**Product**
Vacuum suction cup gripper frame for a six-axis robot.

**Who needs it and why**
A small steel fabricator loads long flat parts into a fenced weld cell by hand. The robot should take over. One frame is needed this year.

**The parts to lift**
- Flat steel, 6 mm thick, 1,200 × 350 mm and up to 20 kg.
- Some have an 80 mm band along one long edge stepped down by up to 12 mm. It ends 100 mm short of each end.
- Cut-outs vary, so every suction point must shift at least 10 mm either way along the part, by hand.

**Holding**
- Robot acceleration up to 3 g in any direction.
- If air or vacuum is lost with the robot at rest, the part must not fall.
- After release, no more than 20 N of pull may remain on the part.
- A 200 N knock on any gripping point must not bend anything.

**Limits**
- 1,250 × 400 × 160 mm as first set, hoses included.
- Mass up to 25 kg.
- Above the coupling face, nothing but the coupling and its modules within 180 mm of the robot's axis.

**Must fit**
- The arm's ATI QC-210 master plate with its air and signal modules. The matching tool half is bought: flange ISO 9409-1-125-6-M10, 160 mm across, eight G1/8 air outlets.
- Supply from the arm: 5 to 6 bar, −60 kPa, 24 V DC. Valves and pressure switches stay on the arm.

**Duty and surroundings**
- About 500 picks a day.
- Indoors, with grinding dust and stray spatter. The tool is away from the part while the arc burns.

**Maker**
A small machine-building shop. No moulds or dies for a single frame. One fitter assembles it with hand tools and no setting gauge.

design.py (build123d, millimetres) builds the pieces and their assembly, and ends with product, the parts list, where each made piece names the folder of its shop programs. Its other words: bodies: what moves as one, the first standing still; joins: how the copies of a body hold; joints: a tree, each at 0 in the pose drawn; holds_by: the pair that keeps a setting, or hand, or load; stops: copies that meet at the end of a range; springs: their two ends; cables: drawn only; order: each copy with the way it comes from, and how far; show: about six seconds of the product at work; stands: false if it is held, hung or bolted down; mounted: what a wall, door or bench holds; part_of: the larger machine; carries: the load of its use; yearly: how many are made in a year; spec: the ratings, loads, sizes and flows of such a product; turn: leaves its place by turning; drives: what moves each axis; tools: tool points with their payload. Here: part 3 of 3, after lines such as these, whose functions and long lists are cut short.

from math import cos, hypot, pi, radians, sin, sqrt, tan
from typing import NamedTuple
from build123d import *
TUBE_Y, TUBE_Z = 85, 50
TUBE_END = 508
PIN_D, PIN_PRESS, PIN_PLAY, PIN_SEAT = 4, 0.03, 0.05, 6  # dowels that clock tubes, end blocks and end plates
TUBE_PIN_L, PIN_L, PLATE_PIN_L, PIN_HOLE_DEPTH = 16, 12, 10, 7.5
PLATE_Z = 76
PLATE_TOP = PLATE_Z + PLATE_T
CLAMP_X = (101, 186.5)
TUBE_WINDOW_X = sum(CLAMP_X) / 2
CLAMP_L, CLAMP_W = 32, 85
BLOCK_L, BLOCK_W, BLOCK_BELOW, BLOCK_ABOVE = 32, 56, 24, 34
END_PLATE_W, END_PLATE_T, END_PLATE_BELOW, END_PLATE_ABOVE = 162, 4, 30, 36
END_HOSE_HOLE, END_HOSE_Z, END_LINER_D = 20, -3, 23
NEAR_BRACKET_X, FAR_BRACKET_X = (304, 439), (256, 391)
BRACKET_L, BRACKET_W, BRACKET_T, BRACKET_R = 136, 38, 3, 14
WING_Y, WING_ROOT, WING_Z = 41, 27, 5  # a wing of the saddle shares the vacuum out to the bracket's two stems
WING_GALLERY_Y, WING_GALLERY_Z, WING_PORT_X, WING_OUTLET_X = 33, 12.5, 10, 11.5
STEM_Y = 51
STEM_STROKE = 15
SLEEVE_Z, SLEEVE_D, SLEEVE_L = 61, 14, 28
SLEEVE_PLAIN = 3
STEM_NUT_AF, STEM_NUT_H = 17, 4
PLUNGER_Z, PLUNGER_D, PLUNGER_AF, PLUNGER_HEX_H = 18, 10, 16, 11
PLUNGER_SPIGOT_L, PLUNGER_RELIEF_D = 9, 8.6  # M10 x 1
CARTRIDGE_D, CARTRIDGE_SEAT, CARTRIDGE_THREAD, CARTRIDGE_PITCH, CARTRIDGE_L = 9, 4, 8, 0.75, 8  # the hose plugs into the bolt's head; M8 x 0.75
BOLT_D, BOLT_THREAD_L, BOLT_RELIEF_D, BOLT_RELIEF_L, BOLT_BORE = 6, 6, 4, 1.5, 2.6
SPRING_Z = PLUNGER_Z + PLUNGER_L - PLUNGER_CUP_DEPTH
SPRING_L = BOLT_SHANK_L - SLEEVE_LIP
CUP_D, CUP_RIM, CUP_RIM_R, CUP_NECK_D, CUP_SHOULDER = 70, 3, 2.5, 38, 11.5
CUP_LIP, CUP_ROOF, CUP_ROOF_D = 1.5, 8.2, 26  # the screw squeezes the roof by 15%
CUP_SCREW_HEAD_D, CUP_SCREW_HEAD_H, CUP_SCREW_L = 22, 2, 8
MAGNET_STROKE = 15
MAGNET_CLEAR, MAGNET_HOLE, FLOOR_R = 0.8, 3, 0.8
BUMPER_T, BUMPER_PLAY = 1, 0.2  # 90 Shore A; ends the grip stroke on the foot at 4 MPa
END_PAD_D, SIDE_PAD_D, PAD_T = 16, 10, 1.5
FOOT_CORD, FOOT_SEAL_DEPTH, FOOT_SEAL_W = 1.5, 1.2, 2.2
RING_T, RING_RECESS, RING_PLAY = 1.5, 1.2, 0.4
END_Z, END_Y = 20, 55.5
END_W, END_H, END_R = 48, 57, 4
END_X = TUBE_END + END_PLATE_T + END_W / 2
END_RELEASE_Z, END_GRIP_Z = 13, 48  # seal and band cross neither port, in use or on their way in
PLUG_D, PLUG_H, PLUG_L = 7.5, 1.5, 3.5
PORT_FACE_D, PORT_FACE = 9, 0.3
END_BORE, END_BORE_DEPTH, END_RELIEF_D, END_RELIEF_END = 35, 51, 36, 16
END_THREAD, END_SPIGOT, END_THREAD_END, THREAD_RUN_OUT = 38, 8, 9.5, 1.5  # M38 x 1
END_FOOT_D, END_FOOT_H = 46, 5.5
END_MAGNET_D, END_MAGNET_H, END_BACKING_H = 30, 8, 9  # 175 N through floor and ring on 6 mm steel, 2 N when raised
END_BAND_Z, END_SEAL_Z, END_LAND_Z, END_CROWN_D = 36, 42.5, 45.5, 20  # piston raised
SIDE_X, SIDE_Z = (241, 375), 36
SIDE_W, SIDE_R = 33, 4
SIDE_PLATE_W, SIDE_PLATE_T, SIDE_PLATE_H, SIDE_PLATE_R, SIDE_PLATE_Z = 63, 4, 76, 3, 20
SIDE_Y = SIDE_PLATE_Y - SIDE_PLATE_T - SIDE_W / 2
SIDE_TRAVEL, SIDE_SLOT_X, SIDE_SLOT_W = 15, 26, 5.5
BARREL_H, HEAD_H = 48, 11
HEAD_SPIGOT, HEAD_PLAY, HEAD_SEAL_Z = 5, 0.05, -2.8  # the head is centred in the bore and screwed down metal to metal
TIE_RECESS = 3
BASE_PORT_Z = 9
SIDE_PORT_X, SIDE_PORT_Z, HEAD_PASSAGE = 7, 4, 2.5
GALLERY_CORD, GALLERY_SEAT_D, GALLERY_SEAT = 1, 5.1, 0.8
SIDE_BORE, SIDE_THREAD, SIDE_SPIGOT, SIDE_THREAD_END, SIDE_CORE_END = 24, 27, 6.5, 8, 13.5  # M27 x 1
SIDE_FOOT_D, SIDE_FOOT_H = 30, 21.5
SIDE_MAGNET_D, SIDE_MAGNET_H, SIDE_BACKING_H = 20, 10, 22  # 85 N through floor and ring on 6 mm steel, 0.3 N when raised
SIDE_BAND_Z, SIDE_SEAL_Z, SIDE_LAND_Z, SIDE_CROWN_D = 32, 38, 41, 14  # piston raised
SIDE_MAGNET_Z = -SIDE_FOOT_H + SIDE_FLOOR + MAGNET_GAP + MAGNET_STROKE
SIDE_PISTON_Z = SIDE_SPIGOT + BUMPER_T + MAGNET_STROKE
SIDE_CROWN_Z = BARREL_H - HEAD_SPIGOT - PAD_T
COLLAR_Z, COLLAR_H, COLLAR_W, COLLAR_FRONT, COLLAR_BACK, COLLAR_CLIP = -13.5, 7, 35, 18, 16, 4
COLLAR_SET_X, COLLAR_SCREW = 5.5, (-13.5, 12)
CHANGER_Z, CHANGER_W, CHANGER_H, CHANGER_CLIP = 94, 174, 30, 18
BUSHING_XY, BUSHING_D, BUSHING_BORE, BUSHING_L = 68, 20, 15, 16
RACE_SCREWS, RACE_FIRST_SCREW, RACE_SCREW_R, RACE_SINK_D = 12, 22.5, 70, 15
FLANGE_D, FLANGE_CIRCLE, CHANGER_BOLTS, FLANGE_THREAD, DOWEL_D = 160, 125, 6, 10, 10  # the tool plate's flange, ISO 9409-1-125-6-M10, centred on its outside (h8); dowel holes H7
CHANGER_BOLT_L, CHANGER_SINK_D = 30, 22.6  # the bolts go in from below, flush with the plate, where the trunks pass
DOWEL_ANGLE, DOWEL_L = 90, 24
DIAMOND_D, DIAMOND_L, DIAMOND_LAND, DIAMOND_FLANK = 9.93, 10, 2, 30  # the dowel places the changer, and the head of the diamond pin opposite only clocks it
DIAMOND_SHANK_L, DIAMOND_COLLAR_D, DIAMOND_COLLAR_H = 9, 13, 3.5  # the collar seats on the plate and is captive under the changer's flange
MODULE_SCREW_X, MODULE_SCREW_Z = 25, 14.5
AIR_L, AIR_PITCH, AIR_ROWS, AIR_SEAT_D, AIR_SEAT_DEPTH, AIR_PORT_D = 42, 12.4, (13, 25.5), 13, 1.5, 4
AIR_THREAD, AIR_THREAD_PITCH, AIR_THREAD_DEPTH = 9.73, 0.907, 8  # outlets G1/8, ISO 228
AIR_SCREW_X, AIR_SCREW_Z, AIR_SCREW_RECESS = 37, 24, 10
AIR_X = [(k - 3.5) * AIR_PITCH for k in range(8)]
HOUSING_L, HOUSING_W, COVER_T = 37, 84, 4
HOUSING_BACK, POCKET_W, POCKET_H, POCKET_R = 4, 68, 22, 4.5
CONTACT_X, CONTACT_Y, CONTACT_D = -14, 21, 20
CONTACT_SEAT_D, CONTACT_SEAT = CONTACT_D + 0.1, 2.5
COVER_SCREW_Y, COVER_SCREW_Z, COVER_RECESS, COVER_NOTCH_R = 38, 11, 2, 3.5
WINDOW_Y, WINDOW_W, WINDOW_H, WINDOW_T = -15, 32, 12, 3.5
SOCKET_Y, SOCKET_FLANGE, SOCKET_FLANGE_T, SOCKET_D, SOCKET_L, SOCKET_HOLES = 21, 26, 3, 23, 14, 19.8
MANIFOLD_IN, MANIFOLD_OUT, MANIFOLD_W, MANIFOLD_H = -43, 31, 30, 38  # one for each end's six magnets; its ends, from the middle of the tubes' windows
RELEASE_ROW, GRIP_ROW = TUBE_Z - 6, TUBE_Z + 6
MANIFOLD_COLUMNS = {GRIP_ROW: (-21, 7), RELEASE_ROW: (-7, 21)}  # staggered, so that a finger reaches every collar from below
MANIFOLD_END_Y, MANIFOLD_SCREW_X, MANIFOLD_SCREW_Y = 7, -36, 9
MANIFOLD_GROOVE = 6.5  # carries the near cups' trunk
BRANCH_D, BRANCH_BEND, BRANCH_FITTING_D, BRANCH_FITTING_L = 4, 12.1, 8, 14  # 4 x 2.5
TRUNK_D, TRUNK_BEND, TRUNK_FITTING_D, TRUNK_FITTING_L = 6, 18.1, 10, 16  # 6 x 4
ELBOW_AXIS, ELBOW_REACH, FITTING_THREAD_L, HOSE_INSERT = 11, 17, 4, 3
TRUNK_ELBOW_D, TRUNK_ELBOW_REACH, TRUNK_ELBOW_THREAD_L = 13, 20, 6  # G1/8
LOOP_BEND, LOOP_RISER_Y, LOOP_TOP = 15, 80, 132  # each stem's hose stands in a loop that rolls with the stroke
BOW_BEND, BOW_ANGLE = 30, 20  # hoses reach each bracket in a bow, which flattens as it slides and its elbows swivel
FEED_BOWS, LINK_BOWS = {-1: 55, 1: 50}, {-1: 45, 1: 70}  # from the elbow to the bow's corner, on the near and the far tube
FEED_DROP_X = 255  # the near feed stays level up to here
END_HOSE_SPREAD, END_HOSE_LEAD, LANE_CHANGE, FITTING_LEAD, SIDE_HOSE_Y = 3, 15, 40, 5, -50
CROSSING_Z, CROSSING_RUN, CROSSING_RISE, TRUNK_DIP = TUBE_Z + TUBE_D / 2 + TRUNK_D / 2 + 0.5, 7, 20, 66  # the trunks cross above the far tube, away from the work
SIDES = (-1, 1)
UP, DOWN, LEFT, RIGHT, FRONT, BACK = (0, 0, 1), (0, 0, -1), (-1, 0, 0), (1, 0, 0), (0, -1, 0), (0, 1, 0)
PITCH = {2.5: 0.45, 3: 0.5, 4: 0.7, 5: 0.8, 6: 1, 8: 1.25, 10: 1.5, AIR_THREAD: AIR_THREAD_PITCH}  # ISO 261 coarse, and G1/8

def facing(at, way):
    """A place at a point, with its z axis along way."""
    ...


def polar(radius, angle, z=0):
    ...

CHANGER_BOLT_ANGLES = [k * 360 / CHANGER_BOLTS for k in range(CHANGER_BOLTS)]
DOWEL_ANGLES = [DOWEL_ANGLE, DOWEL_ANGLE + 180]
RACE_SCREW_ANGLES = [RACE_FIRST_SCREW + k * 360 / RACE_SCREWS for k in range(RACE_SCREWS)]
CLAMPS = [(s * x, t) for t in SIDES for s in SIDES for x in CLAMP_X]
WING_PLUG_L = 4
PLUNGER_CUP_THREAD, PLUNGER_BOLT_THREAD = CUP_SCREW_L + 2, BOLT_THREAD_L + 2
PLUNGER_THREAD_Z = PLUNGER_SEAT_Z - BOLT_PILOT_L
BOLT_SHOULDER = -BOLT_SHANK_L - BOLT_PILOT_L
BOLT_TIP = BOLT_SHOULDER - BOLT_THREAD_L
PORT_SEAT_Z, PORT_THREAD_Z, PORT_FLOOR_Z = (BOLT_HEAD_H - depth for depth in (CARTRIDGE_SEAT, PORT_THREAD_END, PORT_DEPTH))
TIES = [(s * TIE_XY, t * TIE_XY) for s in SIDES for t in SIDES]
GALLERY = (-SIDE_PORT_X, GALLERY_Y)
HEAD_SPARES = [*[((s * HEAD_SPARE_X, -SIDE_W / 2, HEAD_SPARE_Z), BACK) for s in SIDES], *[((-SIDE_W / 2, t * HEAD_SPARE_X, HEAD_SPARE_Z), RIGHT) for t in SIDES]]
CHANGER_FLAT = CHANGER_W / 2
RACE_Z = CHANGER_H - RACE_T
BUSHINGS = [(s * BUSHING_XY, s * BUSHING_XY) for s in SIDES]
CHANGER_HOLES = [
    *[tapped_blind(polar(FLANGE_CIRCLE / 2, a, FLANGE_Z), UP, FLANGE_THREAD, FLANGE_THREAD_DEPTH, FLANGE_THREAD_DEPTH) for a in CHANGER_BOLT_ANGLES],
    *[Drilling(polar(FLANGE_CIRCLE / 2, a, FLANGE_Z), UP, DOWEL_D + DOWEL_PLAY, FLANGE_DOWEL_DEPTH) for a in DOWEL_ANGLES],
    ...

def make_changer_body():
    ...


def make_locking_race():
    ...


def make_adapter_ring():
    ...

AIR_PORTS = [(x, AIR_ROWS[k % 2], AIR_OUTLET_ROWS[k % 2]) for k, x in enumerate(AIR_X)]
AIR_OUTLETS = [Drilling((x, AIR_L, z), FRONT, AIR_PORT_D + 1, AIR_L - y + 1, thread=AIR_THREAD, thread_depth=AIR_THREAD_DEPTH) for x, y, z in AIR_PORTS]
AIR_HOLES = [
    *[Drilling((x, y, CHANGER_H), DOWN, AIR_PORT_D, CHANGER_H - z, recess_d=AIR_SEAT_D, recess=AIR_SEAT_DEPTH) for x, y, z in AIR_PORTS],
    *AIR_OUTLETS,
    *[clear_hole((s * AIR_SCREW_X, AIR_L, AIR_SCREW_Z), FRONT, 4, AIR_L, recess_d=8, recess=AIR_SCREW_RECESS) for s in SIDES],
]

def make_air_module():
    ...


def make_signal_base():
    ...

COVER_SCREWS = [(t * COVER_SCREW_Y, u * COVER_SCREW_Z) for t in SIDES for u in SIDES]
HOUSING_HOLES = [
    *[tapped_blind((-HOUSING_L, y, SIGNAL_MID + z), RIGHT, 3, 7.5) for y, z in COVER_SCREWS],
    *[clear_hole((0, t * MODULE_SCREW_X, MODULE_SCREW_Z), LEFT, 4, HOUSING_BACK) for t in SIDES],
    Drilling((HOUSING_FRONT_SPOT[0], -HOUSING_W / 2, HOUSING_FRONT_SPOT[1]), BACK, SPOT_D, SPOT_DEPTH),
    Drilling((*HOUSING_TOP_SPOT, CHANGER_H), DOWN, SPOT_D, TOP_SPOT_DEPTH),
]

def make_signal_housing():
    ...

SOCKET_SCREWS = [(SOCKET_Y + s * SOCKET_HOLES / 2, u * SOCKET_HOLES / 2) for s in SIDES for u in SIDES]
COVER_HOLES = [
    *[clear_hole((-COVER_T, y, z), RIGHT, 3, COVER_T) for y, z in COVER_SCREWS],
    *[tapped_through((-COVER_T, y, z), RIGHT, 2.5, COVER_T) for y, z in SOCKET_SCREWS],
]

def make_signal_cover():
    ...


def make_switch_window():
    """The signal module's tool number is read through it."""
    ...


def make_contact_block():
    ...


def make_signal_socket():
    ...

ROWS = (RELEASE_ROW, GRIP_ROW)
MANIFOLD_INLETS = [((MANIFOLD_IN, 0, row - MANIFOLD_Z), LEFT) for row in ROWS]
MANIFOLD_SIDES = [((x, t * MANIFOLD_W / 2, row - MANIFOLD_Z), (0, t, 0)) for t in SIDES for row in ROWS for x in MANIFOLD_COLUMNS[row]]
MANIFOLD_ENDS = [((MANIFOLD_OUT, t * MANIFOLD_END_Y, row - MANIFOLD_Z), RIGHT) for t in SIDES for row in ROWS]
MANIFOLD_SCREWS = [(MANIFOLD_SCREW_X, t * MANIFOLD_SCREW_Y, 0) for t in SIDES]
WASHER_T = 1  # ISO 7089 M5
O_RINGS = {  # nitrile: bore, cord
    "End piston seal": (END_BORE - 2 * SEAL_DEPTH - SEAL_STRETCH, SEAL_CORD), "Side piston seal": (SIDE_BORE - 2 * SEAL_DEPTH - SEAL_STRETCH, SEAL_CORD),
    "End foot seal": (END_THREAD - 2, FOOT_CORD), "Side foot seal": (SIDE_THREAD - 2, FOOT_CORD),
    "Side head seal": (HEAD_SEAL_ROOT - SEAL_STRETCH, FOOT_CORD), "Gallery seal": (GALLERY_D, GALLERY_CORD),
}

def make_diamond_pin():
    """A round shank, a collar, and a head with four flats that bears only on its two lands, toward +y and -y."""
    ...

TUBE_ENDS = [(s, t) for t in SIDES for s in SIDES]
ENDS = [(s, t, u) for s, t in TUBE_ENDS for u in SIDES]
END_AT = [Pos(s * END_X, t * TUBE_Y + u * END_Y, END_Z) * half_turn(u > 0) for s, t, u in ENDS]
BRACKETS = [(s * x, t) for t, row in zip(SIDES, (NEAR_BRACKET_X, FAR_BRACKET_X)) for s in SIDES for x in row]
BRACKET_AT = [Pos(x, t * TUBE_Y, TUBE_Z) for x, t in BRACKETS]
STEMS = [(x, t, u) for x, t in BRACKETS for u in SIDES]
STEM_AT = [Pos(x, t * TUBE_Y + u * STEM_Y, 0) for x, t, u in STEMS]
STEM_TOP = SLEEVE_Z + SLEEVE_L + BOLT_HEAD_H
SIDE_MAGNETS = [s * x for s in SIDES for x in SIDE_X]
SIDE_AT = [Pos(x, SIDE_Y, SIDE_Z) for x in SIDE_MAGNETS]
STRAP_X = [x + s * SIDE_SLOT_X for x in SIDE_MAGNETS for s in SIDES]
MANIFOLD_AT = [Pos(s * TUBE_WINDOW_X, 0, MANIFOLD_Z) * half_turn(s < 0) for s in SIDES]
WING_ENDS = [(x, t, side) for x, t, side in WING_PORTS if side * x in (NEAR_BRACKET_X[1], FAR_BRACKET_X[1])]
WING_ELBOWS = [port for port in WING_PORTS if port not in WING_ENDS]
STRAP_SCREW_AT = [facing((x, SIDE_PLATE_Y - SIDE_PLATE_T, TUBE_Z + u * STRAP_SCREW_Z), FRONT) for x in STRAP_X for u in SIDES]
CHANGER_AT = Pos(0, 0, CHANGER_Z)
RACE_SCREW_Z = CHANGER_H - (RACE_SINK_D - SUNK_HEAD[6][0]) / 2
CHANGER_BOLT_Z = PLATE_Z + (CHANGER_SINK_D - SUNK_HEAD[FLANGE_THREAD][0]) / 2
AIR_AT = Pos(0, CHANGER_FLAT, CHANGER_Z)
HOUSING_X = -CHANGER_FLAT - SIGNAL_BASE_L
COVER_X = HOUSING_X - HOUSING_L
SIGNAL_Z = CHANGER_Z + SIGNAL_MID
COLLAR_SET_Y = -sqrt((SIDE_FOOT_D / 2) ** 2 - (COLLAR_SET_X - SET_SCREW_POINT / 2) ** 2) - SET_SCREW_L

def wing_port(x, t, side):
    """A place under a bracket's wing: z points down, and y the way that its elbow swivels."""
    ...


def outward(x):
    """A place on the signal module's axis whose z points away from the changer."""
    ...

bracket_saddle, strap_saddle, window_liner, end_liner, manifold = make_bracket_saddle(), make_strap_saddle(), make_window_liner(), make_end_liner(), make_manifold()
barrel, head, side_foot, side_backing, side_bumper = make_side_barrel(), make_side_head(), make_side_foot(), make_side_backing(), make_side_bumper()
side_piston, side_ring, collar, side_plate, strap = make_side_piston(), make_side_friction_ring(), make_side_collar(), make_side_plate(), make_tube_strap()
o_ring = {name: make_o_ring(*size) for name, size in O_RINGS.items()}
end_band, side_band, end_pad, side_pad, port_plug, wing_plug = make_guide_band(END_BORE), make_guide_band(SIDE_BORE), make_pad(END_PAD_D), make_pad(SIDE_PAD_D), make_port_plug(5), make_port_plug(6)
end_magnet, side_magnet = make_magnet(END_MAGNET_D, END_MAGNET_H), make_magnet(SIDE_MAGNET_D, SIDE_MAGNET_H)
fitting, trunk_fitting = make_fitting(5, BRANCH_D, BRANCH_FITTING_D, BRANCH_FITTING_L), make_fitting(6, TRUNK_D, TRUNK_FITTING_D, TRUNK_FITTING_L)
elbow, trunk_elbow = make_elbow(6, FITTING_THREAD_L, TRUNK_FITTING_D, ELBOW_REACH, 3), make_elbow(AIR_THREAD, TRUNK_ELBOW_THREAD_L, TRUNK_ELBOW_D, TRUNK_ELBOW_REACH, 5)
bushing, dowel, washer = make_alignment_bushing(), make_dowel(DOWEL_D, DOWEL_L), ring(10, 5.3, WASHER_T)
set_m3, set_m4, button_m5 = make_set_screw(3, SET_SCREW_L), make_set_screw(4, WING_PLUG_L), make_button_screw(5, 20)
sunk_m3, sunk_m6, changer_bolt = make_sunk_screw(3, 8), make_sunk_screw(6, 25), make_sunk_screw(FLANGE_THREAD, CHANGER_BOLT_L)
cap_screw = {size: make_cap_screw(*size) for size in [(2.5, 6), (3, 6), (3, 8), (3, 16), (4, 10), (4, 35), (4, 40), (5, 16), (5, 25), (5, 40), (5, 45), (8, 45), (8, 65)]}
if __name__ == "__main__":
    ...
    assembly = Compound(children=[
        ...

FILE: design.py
        *[at * Pos(0, 0, WASHER_T) * cap_screw[5, 25] for at in STRAP_SCREW_AT],  # Strap screw
        *[at * barrel for at in SIDE_AT],  # Side barrel
        *[at * Pos(0, 0, BARREL_H) * head for at in SIDE_AT],  # Side head
        *[at * Pos(0, 0, BARREL_H + HEAD_SEAL_Z) * o_ring["Side head seal"] for at in SIDE_AT],  # Side head seal
        *[at * Pos(*GALLERY, BARREL_H + GALLERY_SEAT / 2) * o_ring["Gallery seal"] for at in SIDE_AT],  # Gallery seal
        *[at * Pos(x, y, BARREL_H + HEAD_H - TIE_RECESS) * cap_screw[3, 16] for at in SIDE_AT for x, y in TIES],  # Tie screw
        *[at * Pos(0, 0, BARREL_H) * facing(mouth, way) * Rot(180, 0, 0) * set_m3 for at in SIDE_AT for mouth, way in HEAD_SPARES],  # Blanking screw
        *[at * facing((PORT_FACE - SIDE_W / 2, 0, BASE_PORT_Z), LEFT) * port_plug for at in SIDE_AT],  # Base plug
        *[at * facing((s * SIDE_PORT_X, SIDE_W / 2, BARREL_H + SIDE_PORT_Z), BACK) * fitting for at in SIDE_AT for s in SIDES],  # Side fitting
        *[at * side_foot for at in SIDE_AT],  # Side foot
        *[at * Pos(0, 0, FOOT_SEAL_W / 2) * o_ring["Side foot seal"] for at in SIDE_AT],  # Side foot seal
        *[at * Pos(0, 0, RING_RECESS - SIDE_FOOT_H - RING_T) * side_ring for at in SIDE_AT],  # Side friction ring
        *[at * Pos(0, 0, COLLAR_Z) * collar for at in SIDE_AT],  # Side collar
        *[at * facing((s * COLLAR_SET_X, COLLAR_SET_Y, COLLAR_Z + COLLAR_H / 2), FRONT) * set_m3 for at in SIDE_AT for s in SIDES],  # Collar set screw
        *[at * Pos(*COLLAR_SCREW, COLLAR_Z + COLLAR_H) * cap_screw[3, 6] for at in SIDE_AT],  # Sensor clip screw
        *[at * Pos(0, 0, SIDE_PISTON_Z) * side_piston for at in SIDE_AT],  # Side piston
        *[at * Pos(0, 0, SIDE_MAGNET_Z) * side_magnet for at in SIDE_AT],  # Side magnet
        *[at * Pos(0, 0, SIDE_MAGNET_Z + SIDE_MAGNET_H) * side_backing for at in SIDE_AT],  # Side backing
        *[at * Pos(0, 0, SIDE_PISTON_Z - BUMPER_T) * side_bumper for at in SIDE_AT],  # Side bumper
        *[at * Pos(0, 0, SIDE_SEAL_Z) * o_ring["Side piston seal"] for at in SIDE_AT],  # Side piston seal
        *[at * Pos(0, 0, SIDE_BAND_Z) * side_band for at in SIDE_AT],  # Side guide band
        *[at * facing((0, 0, SIDE_CROWN_Z), DOWN) * side_pad for at in SIDE_AT],  # Side stop pad

        Pos(0, 0, PLATE_TOP) * make_adapter_ring(),  # Adapter ring-1
        CHANGER_AT * make_changer_body(),  # Changer body-1
        CHANGER_AT * Pos(0, 0, RACE_Z) * make_locking_race(),  # Locking race-1
        *[CHANGER_AT * Pos(polar(RACE_SCREW_R, a, RACE_SCREW_Z)) * sunk_m6 for a in RACE_SCREW_ANGLES],  # Race screw
        *[CHANGER_AT * Pos(x, y, CHANGER_H - BUSHING_L) * bushing for x, y in BUSHINGS],  # Alignment bushing
        Pos(polar(FLANGE_CIRCLE / 2, DOWEL_ANGLES[0], PLATE_Z)) * dowel,  # Changer dowel-1
        Rot(0, 0, DOWEL_ANGLES[1]) * Pos(FLANGE_CIRCLE / 2, 0, PLATE_TOP) * make_diamond_pin(),  # Diamond pin-1
        *[facing(polar(FLANGE_CIRCLE / 2, a, CHANGER_BOLT_Z), DOWN) * changer_bolt for a in CHANGER_BOLT_ANGLES],  # Changer bolt
        AIR_AT * make_air_module(),  # Air module-1
        *[AIR_AT * facing((s * AIR_SCREW_X, AIR_L - AIR_SCREW_RECESS, AIR_SCREW_Z), BACK) * cap_screw[4, 40] for s in SIDES],  # Air module screw
        *[AIR_AT * facing(outlet.at, BACK) * trunk_elbow for outlet in AIR_OUTLETS],  # Trunk elbow
        Pos(-CHANGER_FLAT, 0, CHANGER_Z) * make_signal_base(),  # Signal base-1
        Pos(HOUSING_X, 0, CHANGER_Z) * make_signal_housing(),  # Signal housing-1
        *[facing((HOUSING_X - HOUSING_BACK, t * MODULE_SCREW_X, CHANGER_Z + MODULE_SCREW_Z), LEFT) * cap_screw[4, 35] for t in SIDES],  # Signal module screw
        Pos(HOUSING_X + CONTACT_X, CONTACT_Y, CHANGER_Z + CHANGER_H - CONTACT_SEAT) * make_contact_block(),  # Contact block-1
        Pos(COVER_X, 0, SIGNAL_Z) * make_signal_cover(),  # Signal cover-1
        *[facing((COVER_X - COVER_T + COVER_RECESS, y, SIGNAL_Z + z), LEFT) * cap_screw[3, 8] for y, z in COVER_SCREWS],  # Cover screw
        Pos(0, WINDOW_Y, 0) * outward(COVER_X - COVER_T) * make_switch_window(),  # Switch window-1
        Pos(0, SOCKET_Y, 0) * outward(COVER_X - COVER_T) * make_signal_socket(),  # Signal socket-1
        *[facing((COVER_X - COVER_T - SOCKET_FLANGE_T, y, SIGNAL_Z + z), LEFT) * cap_screw[2.5, 6] for y, z in SOCKET_SCREWS],  # Socket screw

        *[at * manifold for at in MANIFOLD_AT],  # Manifold
        *[at * facing(seat, DOWN) * cap_screw[5, 45] for at in MANIFOLD_AT for seat in MANIFOLD_SCREWS],  # Manifold screw
        *[at * facing(*port) * trunk_fitting for at in MANIFOLD_AT for port in MANIFOLD_INLETS],  # Trunk fitting
        *[at * facing(*port) * fitting for at in MANIFOLD_AT for port in MANIFOLD_SIDES + MANIFOLD_ENDS],  # Manifold fitting
    ])


# ================================================================ hoses and leads
def hose(d, bend, runs, finish="black plastic"):
    """A hose along corners, each rounded to the bend radius. runs: for each body that carries it in turn, the body and its corners."""
    bodies, points = zip(*[(body, Vector(corner)) for body, corners in runs for corner in corners])
    ways = [(b - a).normalized() for a, b in zip(points, points[1:])]
    through = [(bodies[0], points[0], ways[0])]
    for body, corner, before, after in zip(bodies[1:], points[1:], ways, ways[1:]):
        reach = bend * tan(radians(before.get_angle(after)) / 2)
        through += [(body, corner - before * reach, before), (body, corner + after * reach, after)]
    through = [step for k, step in enumerate(through) if k == 0 or (step[1] - through[k - 1][1]).length > 1] + [(bodies[-1], points[-1], ways[-1])]
    tidy = lambda vector: [round(value, 3) for value in vector]
    return {"d": d, "finish": finish, "through": [[body, tidy(at), tidy(way)] for body, at, way in through]}


BRANCH_TIP, TRUNK_TIP, ELBOW_TIP, TRUNK_ELBOW_TIP = (length - HOSE_INSERT for length in (BRANCH_FITTING_L, TRUNK_FITTING_L, ELBOW_REACH, TRUNK_ELBOW_REACH))
TRUNK_STARTS = [(x, CHANGER_FLAT + AIR_L + ELBOW_AXIS, CHANGER_Z + z - TRUNK_ELBOW_TIP) for x, _, z in AIR_PORTS]
BRACKET_ROWS = dict(zip(SIDES, (NEAR_BRACKET_X, FAR_BRACKET_X)))


def bracket_body(x, t):
    return f"bracket {BRACKETS.index((x, t)) + 1}"


def cup_hose(number, x, t, u):
    """From the wing, up past the bracket's far end, and over into the top of the stem."""
    y, outlet_x, outlet_z = t * TUBE_Y, x + u * WING_OUTLET_X, TUBE_Z + WING_GALLERY_Z
    loop = [(outlet_x, y + WING_Y + BRANCH_TIP, outlet_z), (outlet_x, y + LOOP_RISER_Y, outlet_z), (outlet_x, y + LOOP_RISER_Y, LOOP_TOP), (x, y + u * STEM_Y, LOOP_TOP)]
    return hose(BRANCH_D, LOOP_BEND, [(bracket_body(x, t), loop), (f"stem {number}", [(x, y + u * STEM_Y, STEM_TOP - HOSE_INSERT)])])


def bow(x, t, side, reach):
    """The corner of a bow, and the end of its hose in the bracket's elbow."""
    return bracket_body(x, t), [(wing_port(x, t, side) * Pos(0, along, ELBOW_AXIS)).position for along in (reach, ELBOW_TIP)]


def link_hose(s, t):
    """From a zone's inner bracket to its outer one."""
    (inner, start), outer = (bow(s * x, t, side, LINK_BOWS[t]) for x, side in zip(BRACKET_ROWS[t], (s, -s)))
    return hose(TRUNK_D, BOW_BEND, [(inner, start[::-1]), outer])


def end_hose(s, t, u, row):
    """From the manifold through the tube's window, along the tube and out between the two magnets."""
    x, up = s * (TUBE_WINDOW_X + MANIFOLD_COLUMNS[row][u != t]), END_HOSE_SPREAD if row == GRIP_ROW else -END_HOSE_SPREAD
    y, hole_z, port_z = t * TUBE_Y + u * END_HOSE_SPREAD, TUBE_Z + END_HOSE_Z + up, END_Z + (END_GRIP_Z if row == GRIP_ROW else END_RELEASE_Z)
    entry = [(x, t * (MANIFOLD_W / 2 + BRANCH_TIP), row), (x, t * (MANIFOLD_W / 2 + BRANCH_FITTING_L + FITTING_LEAD), row), (x, y, TUBE_Z + up)]
    run = [(s * (TUBE_END - END_HOSE_LEAD - LANE_CHANGE), y, TUBE_Z + up), (s * (TUBE_END - END_HOSE_LEAD), y, hole_z), (s * (TUBE_END + END_PLATE_T + BRANCH_D / 2), y, hole_z)]
    return hose(BRANCH_D, BRANCH_BEND, [("frame", entry + run + [(s * END_X, y, port_z), (s * END_X, t * TUBE_Y + u * (END_Y - END_W / 2 - BRANCH_TIP), port_z)])])


def side_hose(number, x, row):
    """Between the tubes, then up and over the near one. It is laid for the module's highest setting, and slackens as that is lowered."""
    s, y = (1 if x > 0 else -1), SIDES[SIDE_X.index(abs(x))] * MANIFOLD_END_Y
    port_x, port_z = x + (SIDE_PORT_X if row == GRIP_ROW else -SIDE_PORT_X), SIDE_Z + BARREL_H + SIDE_PORT_Z
    over = [(port_x, SIDE_HOSE_Y, port_z), (port_x, SIDE_Y + SIDE_W / 2 + BRANCH_TIP, port_z)]
    return hose(BRANCH_D, LOOP_BEND, [("frame", [(s * (TUBE_WINDOW_X + MANIFOLD_OUT + BRANCH_TIP), y, row), (port_x, y, row)]), (f"side module {number}", over)])


def trunk_hose(s, k):
    """From the air module, outermost first: vacuum for the far cups and for the near ones, then grip and release."""
    x, y, _ = start = TRUNK_STARTS[k if s < 0 else -1 - k]
    inlet_x, level = TUBE_WINDOW_X + MANIFOLD_IN - TRUNK_TIP, TUBE_Z + WING_Z - ELBOW_AXIS
    feed = lambda t: bow(s * BRACKET_ROWS[t][0], t, -s, FEED_BOWS[t])
    if k == 0:
        return hose(TRUNK_D, TRUNK_BEND, [("frame", [start, (x, y, level), (s * TUBE_WINDOW_X, y, level)]), feed(1)])
    dip = CROSSING_Z - (y - TUBE_Y - CROSSING_RUN) * tan(radians(CROSSING_RISE))
    crossing = [start, (x, y, dip), (x, TUBE_Y + CROSSING_RUN, CROSSING_Z), (x, TUBE_Y - CROSSING_RUN, CROSSING_Z)]
    if k == 1:
        groove = [(s * along, 0, PLATE_Z - MANIFOLD_GROOVE / 2) for along in (inlet_x, FEED_DROP_X)]
        return hose(TRUNK_D, TRUNK_BEND, [("frame", [*crossing, (x, 0, TRUNK_DIP), *groove]), feed(-1)])
    row = GRIP_ROW if k == 2 else RELEASE_ROW
    return hose(TRUNK_D, TRUNK_BEND, [("frame", [*crossing, (x, 0, row), (s * inlet_x, 0, row)])])


# ================================================================ product
def copies(name, count, group=1):
    """The names of one group of copies: all of them, or those of one module."""
    return [f"{name}-{(group - 1) * count + k + 1}" for k in range(count)]


def put(names, way, travel):
    return {"put": [names] if isinstance(names, str) else names, "from": list(way), "travel": travel}


def made(folder, material, finish, *threads):
    return {"folder": folder, "material": material, "finish": finish, **({"threads": list(threads)} if threads else {})}


def bought(name, material, finish, grams, *threads, **more):
    return {"bought": name, "material": material, "finish": finish, "grams": grams, **({"threads": list(threads)} if threads else {}), **more}


def standard(name):
    return {"bought": name, "finish": "stainless steel"}


def thread(male, d, pitch, start, end):
    return {"male": male, "d": d, "pitch": pitch, "from": [0, 0, start], "to": [0, 0, end]}


def changer_part(material, finish, grams, holes=()):
    """A part of the bought tool half, with its tapped holes."""
    threads = [{"male": False, "d": hole.thread, "pitch": PITCH[hole.thread], "from": list(hole.at), "to": point(facing(hole.at, hole.way), hole.thread_depth)} for hole in holes if hole.thread]
    return bought(CHANGER, material, finish, grams, *threads)


def changer_screw(m, length, grams, head=0):
    """A screw that comes fitted in the bought tool half. head: how much of its length a countersunk head takes."""
    return bought(CHANGER, "stainless steel 304", "stainless steel", grams, thread(True, m, PITCH[m], -head, -length))


def point(at, z):
    return list((at * Pos(0, 0, z)).position)


def numbered(places):
    return list(enumerate(places, 1))


def stem_steps(n):
    return [
        put(f"Stem sleeve-{n}", UP, 30), put(f"Lower stem nut-{n}", UP, 30), put(f"Stem spring-{n}", DOWN, 30), put(f"Stem plunger-{n}", DOWN, 25), put(f"Stem bolt-{n}", UP, 50),
        put(f"Stem fitting-{n}", UP, 15), put(f"Backing disc-{n}", DOWN, 15), put(f"Suction cup-{n}", DOWN, 10), put(f"Cup screw-{n}", DOWN, 20),
    ]


def under_wing(place):
    """The elbows and the plug of one bracket."""
    return [f"{name}-{k}" for name, ports in (("Bracket elbow", WING_ELBOWS), ("Bracket plug", WING_ENDS)) for k, port in numbered(ports) if port[:2] == place]


def saddle_steps(n, place):
    return [put(f"Bracket saddle-{n}", UP, 30), put(f"Gallery plug-{n}", LEFT, 10), put(under_wing(place), DOWN, 10)]


def piston_steps(kind, n, way):
    """The piston goes in from that side, past no port; the foot from below."""
    return [
        {"group": f"{kind} piston set {n}", "steps": [
            put(f"{kind} piston-{n}", UP, 30), {"put": [f"{kind} guide band-{n}"], "in_place": "opened"}, put(f"{kind} piston seal-{n}", UP, 12),
            put(f"{kind} stop pad-{n}", UP, 5), put(f"{kind} bumper-{n}", DOWN, 5), put(f"{kind} backing-{n}", DOWN, 12), put(f"{kind} magnet-{n}", DOWN, 12),
        ]},
        {"group": f"{kind} foot set {n}", "steps": [put(f"{kind} foot-{n}", UP, 30), put(f"{kind} foot seal-{n}", UP, 12), put(f"{kind} friction ring-{n}", DOWN, 5)]},
        put(f"@{kind} piston set {n}", way, 60), put(f"@{kind} foot set {n}", DOWN, 25),
    ]


def end_steps(n, u):
    return [put(f"End body-{n}", UP, 60), *piston_steps("End", n, DOWN), put(copies("Port plug", 2, n), (0, u, 0), 10), put(copies("End fitting", 2, n), (0, -u, 0), 10)]

def side_steps(n):
    blanks = copies("Blanking screw", 4, n)
    return [
        put(f"Side barrel-{n}", UP, 50), *piston_steps("Side", n, UP),
        {"group": f"head {n}", "steps": [put(f"Side head-{n}", UP, 20), put(f"Side head seal-{n}", DOWN, 8), put(f"Gallery seal-{n}", DOWN, 8)]},
        put(f"@head {n}", UP, 10), put(copies("Tie screw", 4, n), UP, 25),
        put(f"Base plug-{n}", LEFT, 10), put(blanks[:2], FRONT, 10), put(blanks[2:], LEFT, 10), put(copies("Side fitting", 2, n), BACK, 10),
        {"group": f"collar {n}", "steps": [put(f"Side collar-{n}", UP, 10), put(f"Sensor clip screw-{n}", UP, 10)]}, put(f"@collar {n}", DOWN, 20),
        put(copies("Collar set screw", 2, n), FRONT, 10), put(f"Side plate-{n}", BACK, 20), put(copies("Side magnet screw", 4, n), BACK, 20),
    ]


def tube_end_steps(n, s):
    out, back, magnets = (s, 0, 0), (-s, 0, 0), (2 * n - 1, 2 * n)
    return [
        {"group": f"block {n}", "steps": [put(f"End block-{n}", UP, 40), put(f"Block pin-{n}", BACK, 15), put(copies("End plate dowel", 2, n), out, 10)]}, put(f"@block {n}", out, 40),
        put(copies("Pinch screw", 2, n), FRONT, 50), put(f"End plate-{n}", out, 10), put(copies("End plate screw", 4, n), out, 20), put(f"End liner-{n}", out, 10),
        *[step for k in magnets for step in ({"group": f"end module {k}", "steps": end_steps(k, ENDS[k - 1][2])}, put(f"@end module {k}", out, 20))],
        put(copies("End magnet screw", 12, n), back, 45),
    ]


def manifold_steps(n, s):
    ports = dict(zip(copies("Manifold fitting", len(MANIFOLD_SIDES + MANIFOLD_ENDS), n), MANIFOLD_SIDES + MANIFOLD_ENDS))
    return [
        put(f"Manifold-{n}", UP, 50), put(copies("Trunk fitting", 2, n), (-s, 0, 0), 10),
        *[put([name for name, port in ports.items() if port[1] == way], [s * value for value in way], 10) for way in (FRONT, BACK, RIGHT)],
    ]


def liners(t):
    return [f"Window liner-{n}" for n, (_, u) in numbered(TUBE_ENDS) if u == t]


def bracket_range(x, t):
    """How far a bracket slides outward along its tube, from stop to stop, and the two copies that meet at each."""
    n, s, half = BRACKETS.index((x, t)) + 1, (1 if x > 0 else -1), BRACKET_W / 2
    plate, outer = f"Cup bracket-{n}", BRACKET_ROWS[t].index(abs(x))
    side_plate = lambda k, way: (SIDE_X[k] - way * (SIDE_PLATE_W / 2 + half), [plate, f"Side plate-{SIDE_MAGNETS.index(s * SIDE_X[k]) + 1}"])
    cup = lambda x, t, u: f"Suction cup-{STEMS.index((x, t, u)) + 1}"
    if t < 0:
        end_block = (TUBE_END - BLOCK_L - half, [plate, f"End block-{TUBE_ENDS.index((s, t)) + 1}"])
        ends = [side_plate(outer, -1), end_block if outer else side_plate(1, 1)]
    else:
        clamp = (CLAMP_X[1] + CLAMP_L / 2 + half, [plate, f"Clamp saddle-{CLAMPS.index((s * CLAMP_X[1], t)) + 1}"])
        next_cup = (FAR_BRACKET_X[0] + CUP_D, [cup(x, t, 1), cup(s * FAR_BRACKET_X[0], t, 1)])
        near_cup = (NEAR_BRACKET_X[outer] - sqrt(CUP_D**2 - (2 * TUBE_Y - 2 * STEM_Y) ** 2), [cup(x, t, -1), cup(s * NEAR_BRACKET_X[outer], -t, 1)])
        ends = [next_cup if outer else clamp, near_cup]
    return [(round(place - abs(x), 1), pair) for place, pair in ends]


CHANGER = "ATI QC-210 tool changer, tool side, assembled: tool plate with flange ISO 9409-1-125-6-M10, pass-through air module 8 x G1/8 for vacuum to 6.9 bar, signal module 24 V with tool ID"
CHANGER_PARTS = {
    "Changer body": 1, "Locking race": 1, "Race screw": RACE_SCREWS, "Alignment bushing": 2, "Air module": 1, "Air module screw": 2, "Signal base": 1, "Signal housing": 1,
    "Signal module screw": 2, "Contact block": 1, "Signal cover": 1, "Cover screw": 4, "Switch window": 1, "Signal socket": 1, "Socket screw": 4,
}
CHANGER_STEPS = [put([name for part, count in CHANGER_PARTS.items() for name in copies(part, count)], UP, 40), put(copies("Trunk elbow", len(AIR_X)), BACK, 10)]
CHANGER_PINS = ["Changer dowel-1", "Diamond pin-1"]
TUBES = {-1: "Near tube-1", 1: "Far tube-1"}
STEM_PARTS = ("Stem plunger", "Stem bolt", "Backing disc", "Suction cup", "Cup screw", "Stem fitting")
BRACKET_PARTS = {
    "Bracket saddle": 1, "Gallery plug": 1, "Bracket fitting": 2, "Cup bracket": 1, "U-bolt": 2, "U-bolt nut": 4, "Stem sleeve": 2, "Lower stem nut": 2, "Upper stem nut": 2, "Stem spring": 2,
}
PISTON_PARTS = ("piston", "backing", "magnet", "bumper", "piston seal", "guide band", "stop pad")
GLUED = (("magnet", "backing"), ("backing", "piston"), ("bumper", "piston"), ("stop pad", "piston"), ("friction ring", "foot"))
SIDE_PARTS = {
    "Side plate": 1, "Side magnet screw": 4, "Side barrel": 1, "Side head": 1, "Side head seal": 1, "Gallery seal": 1, "Tie screw": 4, "Blanking screw": 4, "Base plug": 1,
    "Side fitting": 2, "Side foot": 1, "Side foot seal": 1, "Side friction ring": 1, "Side collar": 1, "Collar set screw": 2, "Sensor clip screw": 1,
}
MAGNETS = [*[("End", n, at) for n, at in numbered(END_AT)], *[("Side", n, at) for n, at in numbered(SIDE_AT)]]
BORES = {"End": END_BORE, "Side": SIDE_BORE}
AIR_BAR, MOST_BAR, VACUUM_BAR, PAYLOAD_KG = 5, 6, 0.6, 20
CUP_NEWTONS, KNOCK_NEWTONS, SEAL_LOSS = 190, 200, 0.1
CONTACT_TRAVEL = END_Z - END_FOOT_H + RING_RECESS - RING_T  # the stems yield until the magnet faces meet the part
ALU, BRIGHT, BLACK = "aluminium 6061-T6", "aluminium", "black anodised"
BRANCH_FITTING = bought("push-in fitting M5, 4 mm tube, straight, miniature, round, hexagon socket 2.5, 10 bar", "stainless steel 316", "stainless steel", 3.5, thread(True, 5, PITCH[5], 0, -FITTING_THREAD_L))
STEM_NUT = bought("thin nut M14x1, hexagon 17, 4 thick", "brass", "chrome", 3.2, thread(False, SLEEVE_D, 1, 0, STEM_NUT_H))
PORT_PLUG = bought("screw plug M5 with sealing ring, hexagon socket 2.5", "stainless steel 304", "stainless steel", 1, thread(True, 5, PITCH[5], 0, -PLUG_L))
ELBOW = bought("push-in banjo elbow M6, 6 mm tube, swivelling, miniature, hexagon socket 3, 10 bar", "stainless steel 316", "stainless steel", 11, thread(True, 6, PITCH[6], 0, -FITTING_THREAD_L))


def magnet(d, height, grams):
    return bought(f"ring magnet {d} x {MAGNET_HOLE} x {height}, two poles on each face, neodymium N52, nickel-plated", "neodymium", "nickel", grams)


def passage(bar, start, end):
    return {"of": "air", "bar": bar, "in": list(start), "out": list(end), "bore": 2}


WING_OUTLET = BRACKET_AT[0] * Pos(WING_OUTLET_X, WING_Y + BRANCH_TIP, WING_GALLERY_Z)
FLOWS = [
    passage(VACUUM_BAR, point(STEM_AT[0], CUP_ROOF), point(STEM_AT[0], STEM_TOP - HOSE_INSERT)),
    passage(VACUUM_BAR, WING_OUTLET.position, (wing_port(*WING_ELBOWS[0]) * Pos(0, ELBOW_TIP, ELBOW_AXIS)).position),
    passage(VACUUM_BAR, TRUNK_STARTS[0], (AIR_X[0], CHANGER_FLAT + AIR_ROWS[0], CHANGER_Z + CHANGER_H - 2 * AIR_SEAT_DEPTH)),
    passage(MOST_BAR, (TUBE_WINDOW_X + MANIFOLD_IN - TRUNK_TIP, 0, RELEASE_ROW), (TUBE_WINDOW_X + MANIFOLD_OUT + BRANCH_TIP, MANIFOLD_END_Y, RELEASE_ROW)),
]


def thrust(kind, bar):
    return round((1 - SEAL_LOSS) * bar / 10 * pi * BORES[kind] ** 2 / 4)


def move_stems(travel):
    return {f"stem {n}": travel for n, _ in numbered(STEMS)}


def move_side_modules(travel):
    return {f"side height {n}": travel for n, _ in numbered(SIDE_AT)}


def move_magnets(kinds, travel):
    return {f"{kind.lower()} magnet {n}": travel for kind, n, _ in MAGNETS if kind in kinds}


product = {
    "name": "Weld-cell gripper frame with suction cups and switchable magnets",
    "yearly": 1,
    "part_of": "six-axis robot in a weld cell, with an ATI QC-210 master plate and its air and signal modules",
    "stands": False,
    "mounted": ["Changer body-1", "Locking race-1"],
    "pieces": {
        "Centre plate": made("centre_plate", ALU, BRIGHT),
        "Near tube": made("near_tube", ALU, BRIGHT),
        "Far tube": made("far_tube", ALU, BRIGHT),
        "Clamp saddle": made("clamp_saddle", ALU, BRIGHT),
        "Clamp cap": made("clamp_cap", ALU, BRIGHT),
        "Keeper": made("keeper", "stainless steel 303", "stainless steel"),
        "End block": made("end_block", ALU, BRIGHT),
        "End plate": made("end_plate", ALU, BRIGHT),
        "Window liner": made("window_liner", "PA12", "black plastic"),
        "End liner": made("end_liner", "PA12", "black plastic"),
        "Bracket saddle": made("bracket_saddle", ALU, BRIGHT),
        "Cup bracket": made("cup_bracket", "aluminium 7075-T6", BRIGHT),
        "U-bolt": made("u_bolt", "stainless steel 304", "stainless steel"),
        "Stem sleeve": made("stem_sleeve", "brass C360", "chrome", thread(True, SLEEVE_D, 1, SLEEVE_PLAIN, SLEEVE_L)),
        "Stem plunger": made("stem_plunger", "stainless steel 420", "stainless steel", thread(True, PLUNGER_D, 1, -PLUNGER_SPIGOT_L, -2), thread(False, 5, PITCH[5], PLUNGER_THREAD_Z - PLUNGER_BOLT_THREAD, PLUNGER_THREAD_Z)),
        "Stem bolt": made("stem_bolt", "stainless steel 420", "stainless steel", thread(True, 5, PITCH[5], BOLT_TIP, BOLT_SHOULDER - BOLT_RELIEF_L), thread(False, CARTRIDGE_THREAD, CARTRIDGE_PITCH, PORT_THREAD_Z, PORT_SEAT_Z)),
        "Stem spring": made("stem_spring", "spring steel", "phosphated steel"),
        "Backing disc": made("backing_disc", ALU, BRIGHT, thread(False, PLUNGER_D, 1, -PLUNGER_SPIGOT_L, 0)),
        # End body and side barrel are hard-anodised in the bore too: only their threads are masked
        "End body": made("end_body", ALU, BLACK, thread(False, END_THREAD, 1, FOOT_SEAL_W, END_THREAD_END)),
        "End foot": made("end_foot", ALU, BRIGHT, thread(True, END_THREAD, 1, FOOT_SEAL_W, END_SPIGOT)),
        "End piston": made("end_piston", ALU, BRIGHT),
        "End backing": made("end_backing", "mild steel S235", "zinc steel"),
        "End bumper": made("end_bumper", "rubber NBR", "black rubber"),
        "End friction ring": made("end_friction_ring", "rubber NBR", "black rubber"),
        "Side plate": made("side_plate", ALU, BLACK),
        "Tube strap": made("tube_strap", ALU, BRIGHT),
        "Strap saddle": made("strap_saddle", ALU, BRIGHT),
        "Side barrel": made("side_barrel", ALU, BLACK, thread(False, SIDE_THREAD, 1, FOOT_SEAL_W, SIDE_THREAD_END)),
        "Side head": made("side_head", ALU, BLACK),
        "Side foot": made("side_foot", ALU, BRIGHT, thread(True, SIDE_THREAD, 1, FOOT_SEAL_W, SIDE_SPIGOT)),
        "Side piston": made("side_piston", ALU, BRIGHT),
        "Side backing": made("side_backing", "mild steel S235", "zinc steel"),
        "Side bumper": made("side_bumper", "rubber NBR", "black rubber"),
        "Side friction ring": made("side_friction_ring", "rubber NBR", "grey rubber"),
        "Side collar": made("side_collar", ALU, BRIGHT),
        "Adapter ring": made("adapter_ring", ALU, BRIGHT),
        "Manifold": made("manifold", ALU, BRIGHT),
        "Changer body": changer_part("aluminium 7075-T6", BRIGHT, 1250, CHANGER_HOLES),
        "Locking race": changer_part("stainless steel 440C", "stainless steel", 900),
        "Race screw": changer_screw(6, 25, 7, head=4),
        "Alignment bushing": changer_part("stainless steel 440C", "stainless steel", 17),
        "Air module": changer_part(ALU, BRIGHT, 340, AIR_HOLES),
        "Air module screw": changer_screw(4, 40, 5),
        "Signal base": changer_part(ALU, BRIGHT, 190),
        "Signal housing": changer_part(ALU, BRIGHT, 135, HOUSING_HOLES),
        "Signal module screw": changer_screw(4, 35, 4.5),
        "Contact block": changer_part("PBT-GF30", "dark grey plastic", 4),
        "Signal cover": changer_part(ALU, BRIGHT, 20, COVER_HOLES),
        "Cover screw": changer_screw(3, 8, 1),
        "Switch window": changer_part("acrylic", "light grey plastic", 2),
        "Signal socket": changer_part("zinc", "chrome", 38),
        "Socket screw": changer_screw(2.5, 6, 0.5),
        "Suction cup": bought("vacuum suction cup 70 mm, flat with ribs, nitrile, 190 N", "nitrile rubber", "black rubber", 21),
        "Cup screw": bought("hollow cup screw M5x8, head 22", "stainless steel 304", "stainless steel", 6.5, thread(True, 5, PITCH[5], 0, CUP_SCREW_L)),
        "Lower stem nut": STEM_NUT,
        "Upper stem nut": STEM_NUT,
        "End magnet": magnet(END_MAGNET_D, END_MAGNET_H, 42),
        "Side magnet": magnet(SIDE_MAGNET_D, SIDE_MAGNET_H, 23),
        "End guide band": bought("split piston guide band 35 x 32 x 5.8", "acetal (POM)", "white plastic", 1.3, flexible=True),
        "Side guide band": bought("split piston guide band 24 x 21 x 5.8", "acetal (POM)", "white plastic", 0.9, flexible=True),
        **{name: {"bought": f"ORING {bore:g}x{cord:g}"} for name, (bore, cord) in O_RINGS.items()},
        "End stop pad": {"bought": f"FOOT {END_PAD_D}x{PAD_T}"},
        "Side stop pad": {"bought": f"FOOT {SIDE_PAD_D}x{PAD_T}"},
        "Port plug": PORT_PLUG,
        "Stem fitting": bought(
            "screw-in push-in cartridge M8x0.75 with sealing ring, 4 mm tube, hexagon socket 2.5, vacuum to 10 bar", "stainless steel 316", "stainless steel", 1.8,
            thread(True, CARTRIDGE_THREAD, CARTRIDGE_PITCH, -CARTRIDGE_SEAT, -CARTRIDGE_L),
        ),
        "Bracket fitting": BRANCH_FITTING,
        "Bracket elbow": ELBOW,
        "Bracket plug": bought("screw plug M6 with sealing ring, hexagon socket 3", "stainless steel 304", "stainless steel", 1.3, thread(True, 6, PITCH[6], 0, -PLUG_L)),
        "End fitting": {**BRANCH_FITTING, "bought": "push-in fitting M5, 4 mm tube, straight, miniature, round, hexagon socket 2.5, black polymer body, 10 bar", "material": "PBT-GF30", "finish": "black plastic", "grams": 1.5},
        "Side fitting": BRANCH_FITTING,
        "Manifold fitting": BRANCH_FITTING,
        "Trunk fitting": bought("push-in fitting M6, 6 mm tube, straight, miniature, round, hexagon socket 3, 10 bar", "stainless steel 316", "stainless steel", 6, thread(True, 6, PITCH[6], 0, -FITTING_THREAD_L)),
        "Trunk elbow": bought(
            "push-in banjo elbow G1/8, 6 mm tube, swivelling, miniature, hexagon socket 5, vacuum to 10 bar", "stainless steel 316", "stainless steel", 20,
            thread(True, AIR_THREAD, AIR_THREAD_PITCH, 0, -TRUNK_ELBOW_THREAD_L),
        ),
        "Keeper screw": standard("ISO7380 M5x20"),
        "Outer clamp bolt": standard("ISO4762 M8x65"),
        "Inner clamp bolt": {"bought": "ISO4762 M8x45", "finish": "blackened steel"},
        "Clamp nut": standard("ISO4032 M8"),
        "Pinch screw": standard("ISO4762 M5x40"),
        "End plate screw": standard("ISO4762 M5x16"),
        "End magnet screw": standard("ISO4762 M4x10"),
        "U-bolt nut": standard("ISO7040 M5"),
        "Side magnet screw": standard("ISO10642 M3x8"),
        "Strap washer": standard("ISO7089 M5"),
        "Strap screw": standard("ISO4762 M5x25"),
        "Tie screw": standard("ISO4762 M3x16"),
        "Blanking screw": standard("ISO4026 M3x3"),
        "Base plug": PORT_PLUG,
        "Collar set screw": {"bought": "ISO4026 M3x3", "finish": "blackened steel"},
        "Sensor clip screw": standard("ISO4762 M3x6"),
        "Changer dowel": standard(f"ISO2338 {DOWEL_D}x{DOWEL_L}"),
        "Diamond pin": bought(
            f"diamond locating pin with shoulder, ground, shank {DOWEL_D} m6 x {DIAMOND_SHANK_L}, collar {DIAMOND_COLLAR_D} x {DIAMOND_COLLAR_H}, head {DIAMOND_D} x {DIAMOND_L}, lands {DIAMOND_LAND} wide",
            "stainless steel 304", "stainless steel", 13,
        ),
        "Changer bolt": standard(f"ISO10642 M{FLANGE_THREAD}x{CHANGER_BOLT_L}"),
        "Manifold screw": standard("ISO4762 M5x45"),
        "Gallery plug": standard(f"ISO4026 M4x{WING_PLUG_L}"),
        "Tube pin": standard(f"ISO2338 {PIN_D}x{TUBE_PIN_L}"),
        "Block pin": standard(f"ISO2338 {PIN_D}x{PIN_L}"),
        "End plate dowel": standard(f"ISO2338 {PIN_D}x{PLATE_PIN_L}"),
    },
    "bodies": {
        "frame": ["Centre plate-1"],
        **{f"bracket {n}": [name for part, count in BRACKET_PARTS.items() for name in copies(part, count, n)] + under_wing(place) for n, place in numbered(BRACKETS)},
        **{f"stem {n}": [f"{part}-{n}" for part in STEM_PARTS] for n, _ in numbered(STEMS)},
        **{f"side module {n}": [name for part, count in SIDE_PARTS.items() for name in copies(part, count, n)] for n, _ in numbered(SIDE_AT)},
        **{f"{kind.lower()} piston {n}": [f"{kind} {part}-{n}" for part in PISTON_PARTS] for kind, n, _ in MAGNETS},
    },
    # Threads that close an air way (cup screw, backing disc, stem bolt, gallery plug) take sealant, and all others but the lock nuts' take medium threadlocker
    "joins": [
        *[[f"Clamp cap-{n}", TUBES[t], "clamp"] for n, (_, t) in numbered(CLAMPS)],
        # The pinch screws are tightened to 3 N m before the end plate goes on, and the plate's screws then to 4 N m
        *[[f"End block-{n}", TUBES[t], "clamp"] for n, (_, t) in numbered(TUBE_ENDS)],
        *[[name, "Centre plate-1", "press"] for name in copies("Tube pin", len(TUBE_ENDS))],
        *[[name, f"End block-{n}", "press"] for n, _ in numbered(TUBE_ENDS) for name in (f"Block pin-{n}", *copies("End plate dowel", 2, n))],
        *[[f"{kind} {part}-{n}", f"{kind} {seat}-{n}", "glue"] for kind, n, _ in MAGNETS for part, seat in GLUED],
        *[[name, TUBES[t], "glue"] for t in SIDES for name in liners(t)],
        *[[f"End liner-{n}", f"End plate-{n}", "glue"] for n, _ in numbered(TUBE_ENDS)],
        # The diamond pin is pressed down to its collar with one ridge toward the dowel, within 2 degrees
        *[[name, "Centre plate-1", "press"] for name in CHANGER_PINS],
        # Inside the bought tool half, as its maker joins them
        *[[name, "Changer body-1", "press"] for name in copies("Alignment bushing", 2)],
        ["Contact block-1", "Signal housing-1", "glue"],
        ["Switch window-1", "Signal cover-1", "glue"],
    ],
    # The bows have slack for every bracket's whole slide and 20 degrees of turn; to turn it further, the hoses are pulled from its elbows
    "joints": [
        *[
            {"name": f"bracket {n}", "type": "turn-slide", "on": "frame", "moves": f"bracket {n}", "at": [x, t * TUBE_Y, TUBE_Z], "axis": RIGHT if x > 0 else LEFT,
             "range": {"slide": [end for end, _ in bracket_range(x, t)], "turn": [-180, 180]}, "holds_by": [copies("U-bolt", 2, n)[0], TUBES[t]]}
            for n, (x, t) in numbered(BRACKETS)
        ],
        *[{"name": f"stem {n}", "type": "slide", "on": f"bracket {(n + 1) // 2}", "moves": f"stem {n}", "at": point(at, SLEEVE_Z), "axis": UP, "range": [0, STEM_STROKE]} for n, at in numbered(STEM_AT)],
        *[
            {"name": f"side height {n}", "type": "slide", "on": "frame", "moves": f"side module {n}", "at": point(at, 0), "axis": UP, "range": [-SIDE_TRAVEL, 0],
             "holds_by": [copies("Strap washer", 4, n)[0], f"Side plate-{n}"]}
            for n, at in numbered(SIDE_AT)
        ],
        *[
            {"name": f"{kind.lower()} magnet {n}", "type": "slide", "on": "frame" if kind == "End" else f"side module {n}", "moves": f"{kind.lower()} piston {n}", "at": point(at, END_SEAL_Z),
             "axis": UP, "range": [-MAGNET_STROKE, 0]}
            for kind, n, at in MAGNETS
        ],
    ],
    "stops": [
        *[{"joint": f"bracket {n}.slide", "at": at, "between": pair} for n, place in numbered(BRACKETS) for at, pair in bracket_range(*place)],
        *[{"joint": f"stem {n}", "at": at, "between": [f"{part}-{n}", f"Stem sleeve-{n}"]} for n, _ in numbered(STEMS) for at, part in ((0, "Stem bolt"), (STEM_STROKE, "Stem plunger"))],
        *[{"joint": f"side height {n}", "at": at, "between": [f"Side plate-{n}", copies("Strap screw", 4, n)[0]]} for n, _ in numbered(SIDE_AT) for at in (0, -SIDE_TRAVEL)],
        *[{"joint": f"{kind.lower()} magnet {n}", "at": -MAGNET_STROKE, "between": [f"{kind} bumper-{n}", f"{kind} foot-{n}"]} for kind, n, _ in MAGNETS],
        *[{"joint": f"{kind.lower()} magnet {n}", "at": 0, "between": [f"{kind} stop pad-{n}", f"End body-{n}" if kind == "End" else f"Side head-{n}"]} for kind, n, _ in MAGNETS],
    ],
    "springs": [{"copy": f"Stem spring-{n}", "from": [f"stem {n}", point(at, SPRING_Z)], "to": [f"bracket {(n + 1) // 2}", point(at, SPRING_Z + SPRING_L)]} for n, at in numbered(STEM_AT)],
    # At 5 bar, less a tenth for the greased seal, the pistons pull 433 and 204 N against holds of 175 and 85 N; the trunk that six of them share sets the speed.
    "drives": [
        {"joint": f"{kind.lower()} magnet {n}", "by": [f"End body-{n}" if kind == "End" else f"Side barrel-{n}", f"{kind} piston-{n}"],
         "rated": thrust(kind, AIR_BAR), "peak": thrust(kind, MOST_BAR), "speed": 150}
        for kind, n, _ in MAGNETS
    ],
    # The cups hold 3000 N and the magnets 1700 N, against the payload's 200 N and the stem springs' 200 N.
    "tools": [{"on": "Centre plate-1", "at": [0, 0, 0], "payload_kg": PAYLOAD_KG}],
    "carries": [{"on": copies("Backing disc", len(STEMS)), "newtons": 10 * PAYLOAD_KG}],
    # Supply, all from the robot half of the changer; its valves and ejectors sit on the arm, and an emergency stop leaves vacuum and magnets on.
    #   vacuum, -60 kPa: four ports of the air module > 6 mm trunks > the wings of two brackets > 4 mm loops > four cups a zone (near left, far left, near right, far right)
    #   air, 5 to 6 bar: four ports > 6 mm trunks > two manifolds > 4 mm branches > grip and release of the six left and the six right magnets
    #   24 V DC, fused at 0.5 A in the robot's cabinet: contact block > tool number and socket, wired inside the bought signal module; the socket's inputs are free
    #   No sensor is fitted: vacuum and pressure switches beside the valves on the arm watch each zone and each magnet line
    "cables": [
        *[trunk_hose(s, k) for s in SIDES for k in range(len(AIR_X) // 2)],
        *[link_hose(s, t) for s, t in TUBE_ENDS],
        *[cup_hose(n, *stem) for n, stem in numbered(STEMS)],
        *[end_hose(*end, row) for end in ENDS for row in ROWS],
        *[side_hose(n, x, row) for n, x in numbered(SIDE_MAGNETS) for row in ROWS],
    ],
    # The trunks are laid under the plate before the far tube; the end magnets' hoses are pushed straight along the tubes, and all others are plugged in last, in the open
    "order": [
        put("Centre plate-1", UP, 20), put(CHANGER_PINS, UP, 35), put(copies("Tube pin", len(TUBE_ENDS)), DOWN, 10), put("Adapter ring-1", UP, 25),
        {"group": "changer", "steps": CHANGER_STEPS}, put("@changer", UP, 20), put(copies("Changer bolt", CHANGER_BOLTS), DOWN, 45),
        *[step for n, s in numbered(SIDES) for step in ({"group": f"manifold {n}", "steps": manifold_steps(n, s)}, put(f"@manifold {n}", DOWN, 20))], put(copies("Manifold screw", 4), DOWN, 60),
        put(copies("Clamp saddle", len(CLAMPS)), DOWN, 15), put(copies("Keeper", len(CLAMPS)), UP, 45), put(copies("Keeper screw", len(CLAMPS)), UP, 55),
        *[step for t in SIDES for step in ({"group": f"tube {t:+}", "steps": [put(TUBES[t], UP, 45), put(liners(t), (0, -t, 0), 12)]}, put(f"@tube {t:+}", DOWN, 45))],
        put(copies("Clamp cap", len(CLAMPS)), DOWN, 25),
        put(copies("Inner clamp bolt", len(CLAMPS)), DOWN, 65), put(copies("Outer clamp bolt", len(CLAMPS)), DOWN, 85), put(copies("Clamp nut", len(CLAMPS)), UP, 35),
        *[step for n, (s, _) in reversed(numbered(TUBE_ENDS)) for step in tube_end_steps(n, s)],
        put(copies("Tube strap", len(STRAP_X)), BACK, 45), put(copies("Strap saddle", len(STRAP_X)), FRONT, 20),
        *[step for n, _ in numbered(SIDE_AT) for step in ({"group": f"side module {n}", "steps": side_steps(n)}, put(f"@side module {n}", FRONT, 30))],
        put(copies("Strap washer", len(STRAP_SCREW_AT)), FRONT, 40), put(copies("Strap screw", len(STRAP_SCREW_AT)), FRONT, 55),
        *[step for n, place in numbered(BRACKETS) for step in ({"group": f"saddle {n}", "steps": saddle_steps(n, place)}, put(f"@saddle {n}", UP, 40))],
        put(copies("Cup bracket", len(BRACKETS)), UP, 30), put(copies("U-bolt", 2 * len(BRACKETS)), DOWN, 70), put(copies("U-bolt nut", 4 * len(BRACKETS)), UP, 25),
        *[step for n, _ in numbered(STEMS) for step in ({"group": f"stem {n}", "steps": stem_steps(n)}, put(f"@stem {n}", DOWN, 95))],
        put(copies("Upper stem nut", len(STEMS)), UP, 40), {"put": copies("Bracket fitting", len(STEMS)), "path": [[0, 35, 0], [0, 0, 70]]},
    ],
    "show": [
        {"move": move_side_modules(-SIDE_TRAVEL), "seconds": 0.7},
        {"move": move_side_modules(0), "seconds": 0.7},
        {"move": move_stems(CONTACT_TRAVEL), "seconds": 1.2},
        {"move": move_magnets(("End",), -MAGNET_STROKE), "seconds": 0.6},
        {"move": move_magnets(("Side",), -MAGNET_STROKE), "seconds": 0.6},
        {"move": move_stems(CONTACT_TRAVEL), "seconds": 0.6},
        {"move": move_magnets(("End", "Side"), 0), "seconds": 0.8},
        {"move": move_stems(0), "seconds": 1.2},
    ],
    "spec": {
        "grams": 20000,
        "size": [1120, 342, 124],
        "volts": 24,
        "loads": [
            *[{"in": name, "bar": MOST_BAR} for name in ("End body-1", "End foot-1", "Side barrel-1", "Side foot-1", "Manifold-1", "Air module-1")],
            {"on": "Backing disc-1", "newtons": CUP_NEWTONS, "way": DOWN},
            {"on": "Backing disc-3", "newtons": KNOCK_NEWTONS, "way": RIGHT},
            {"on": "End body-1", "newtons": KNOCK_NEWTONS, "way": UP},
            {"on": "Side barrel-1", "newtons": KNOCK_NEWTONS, "way": UP},
        ],
        "flows": FLOWS,
    },
}
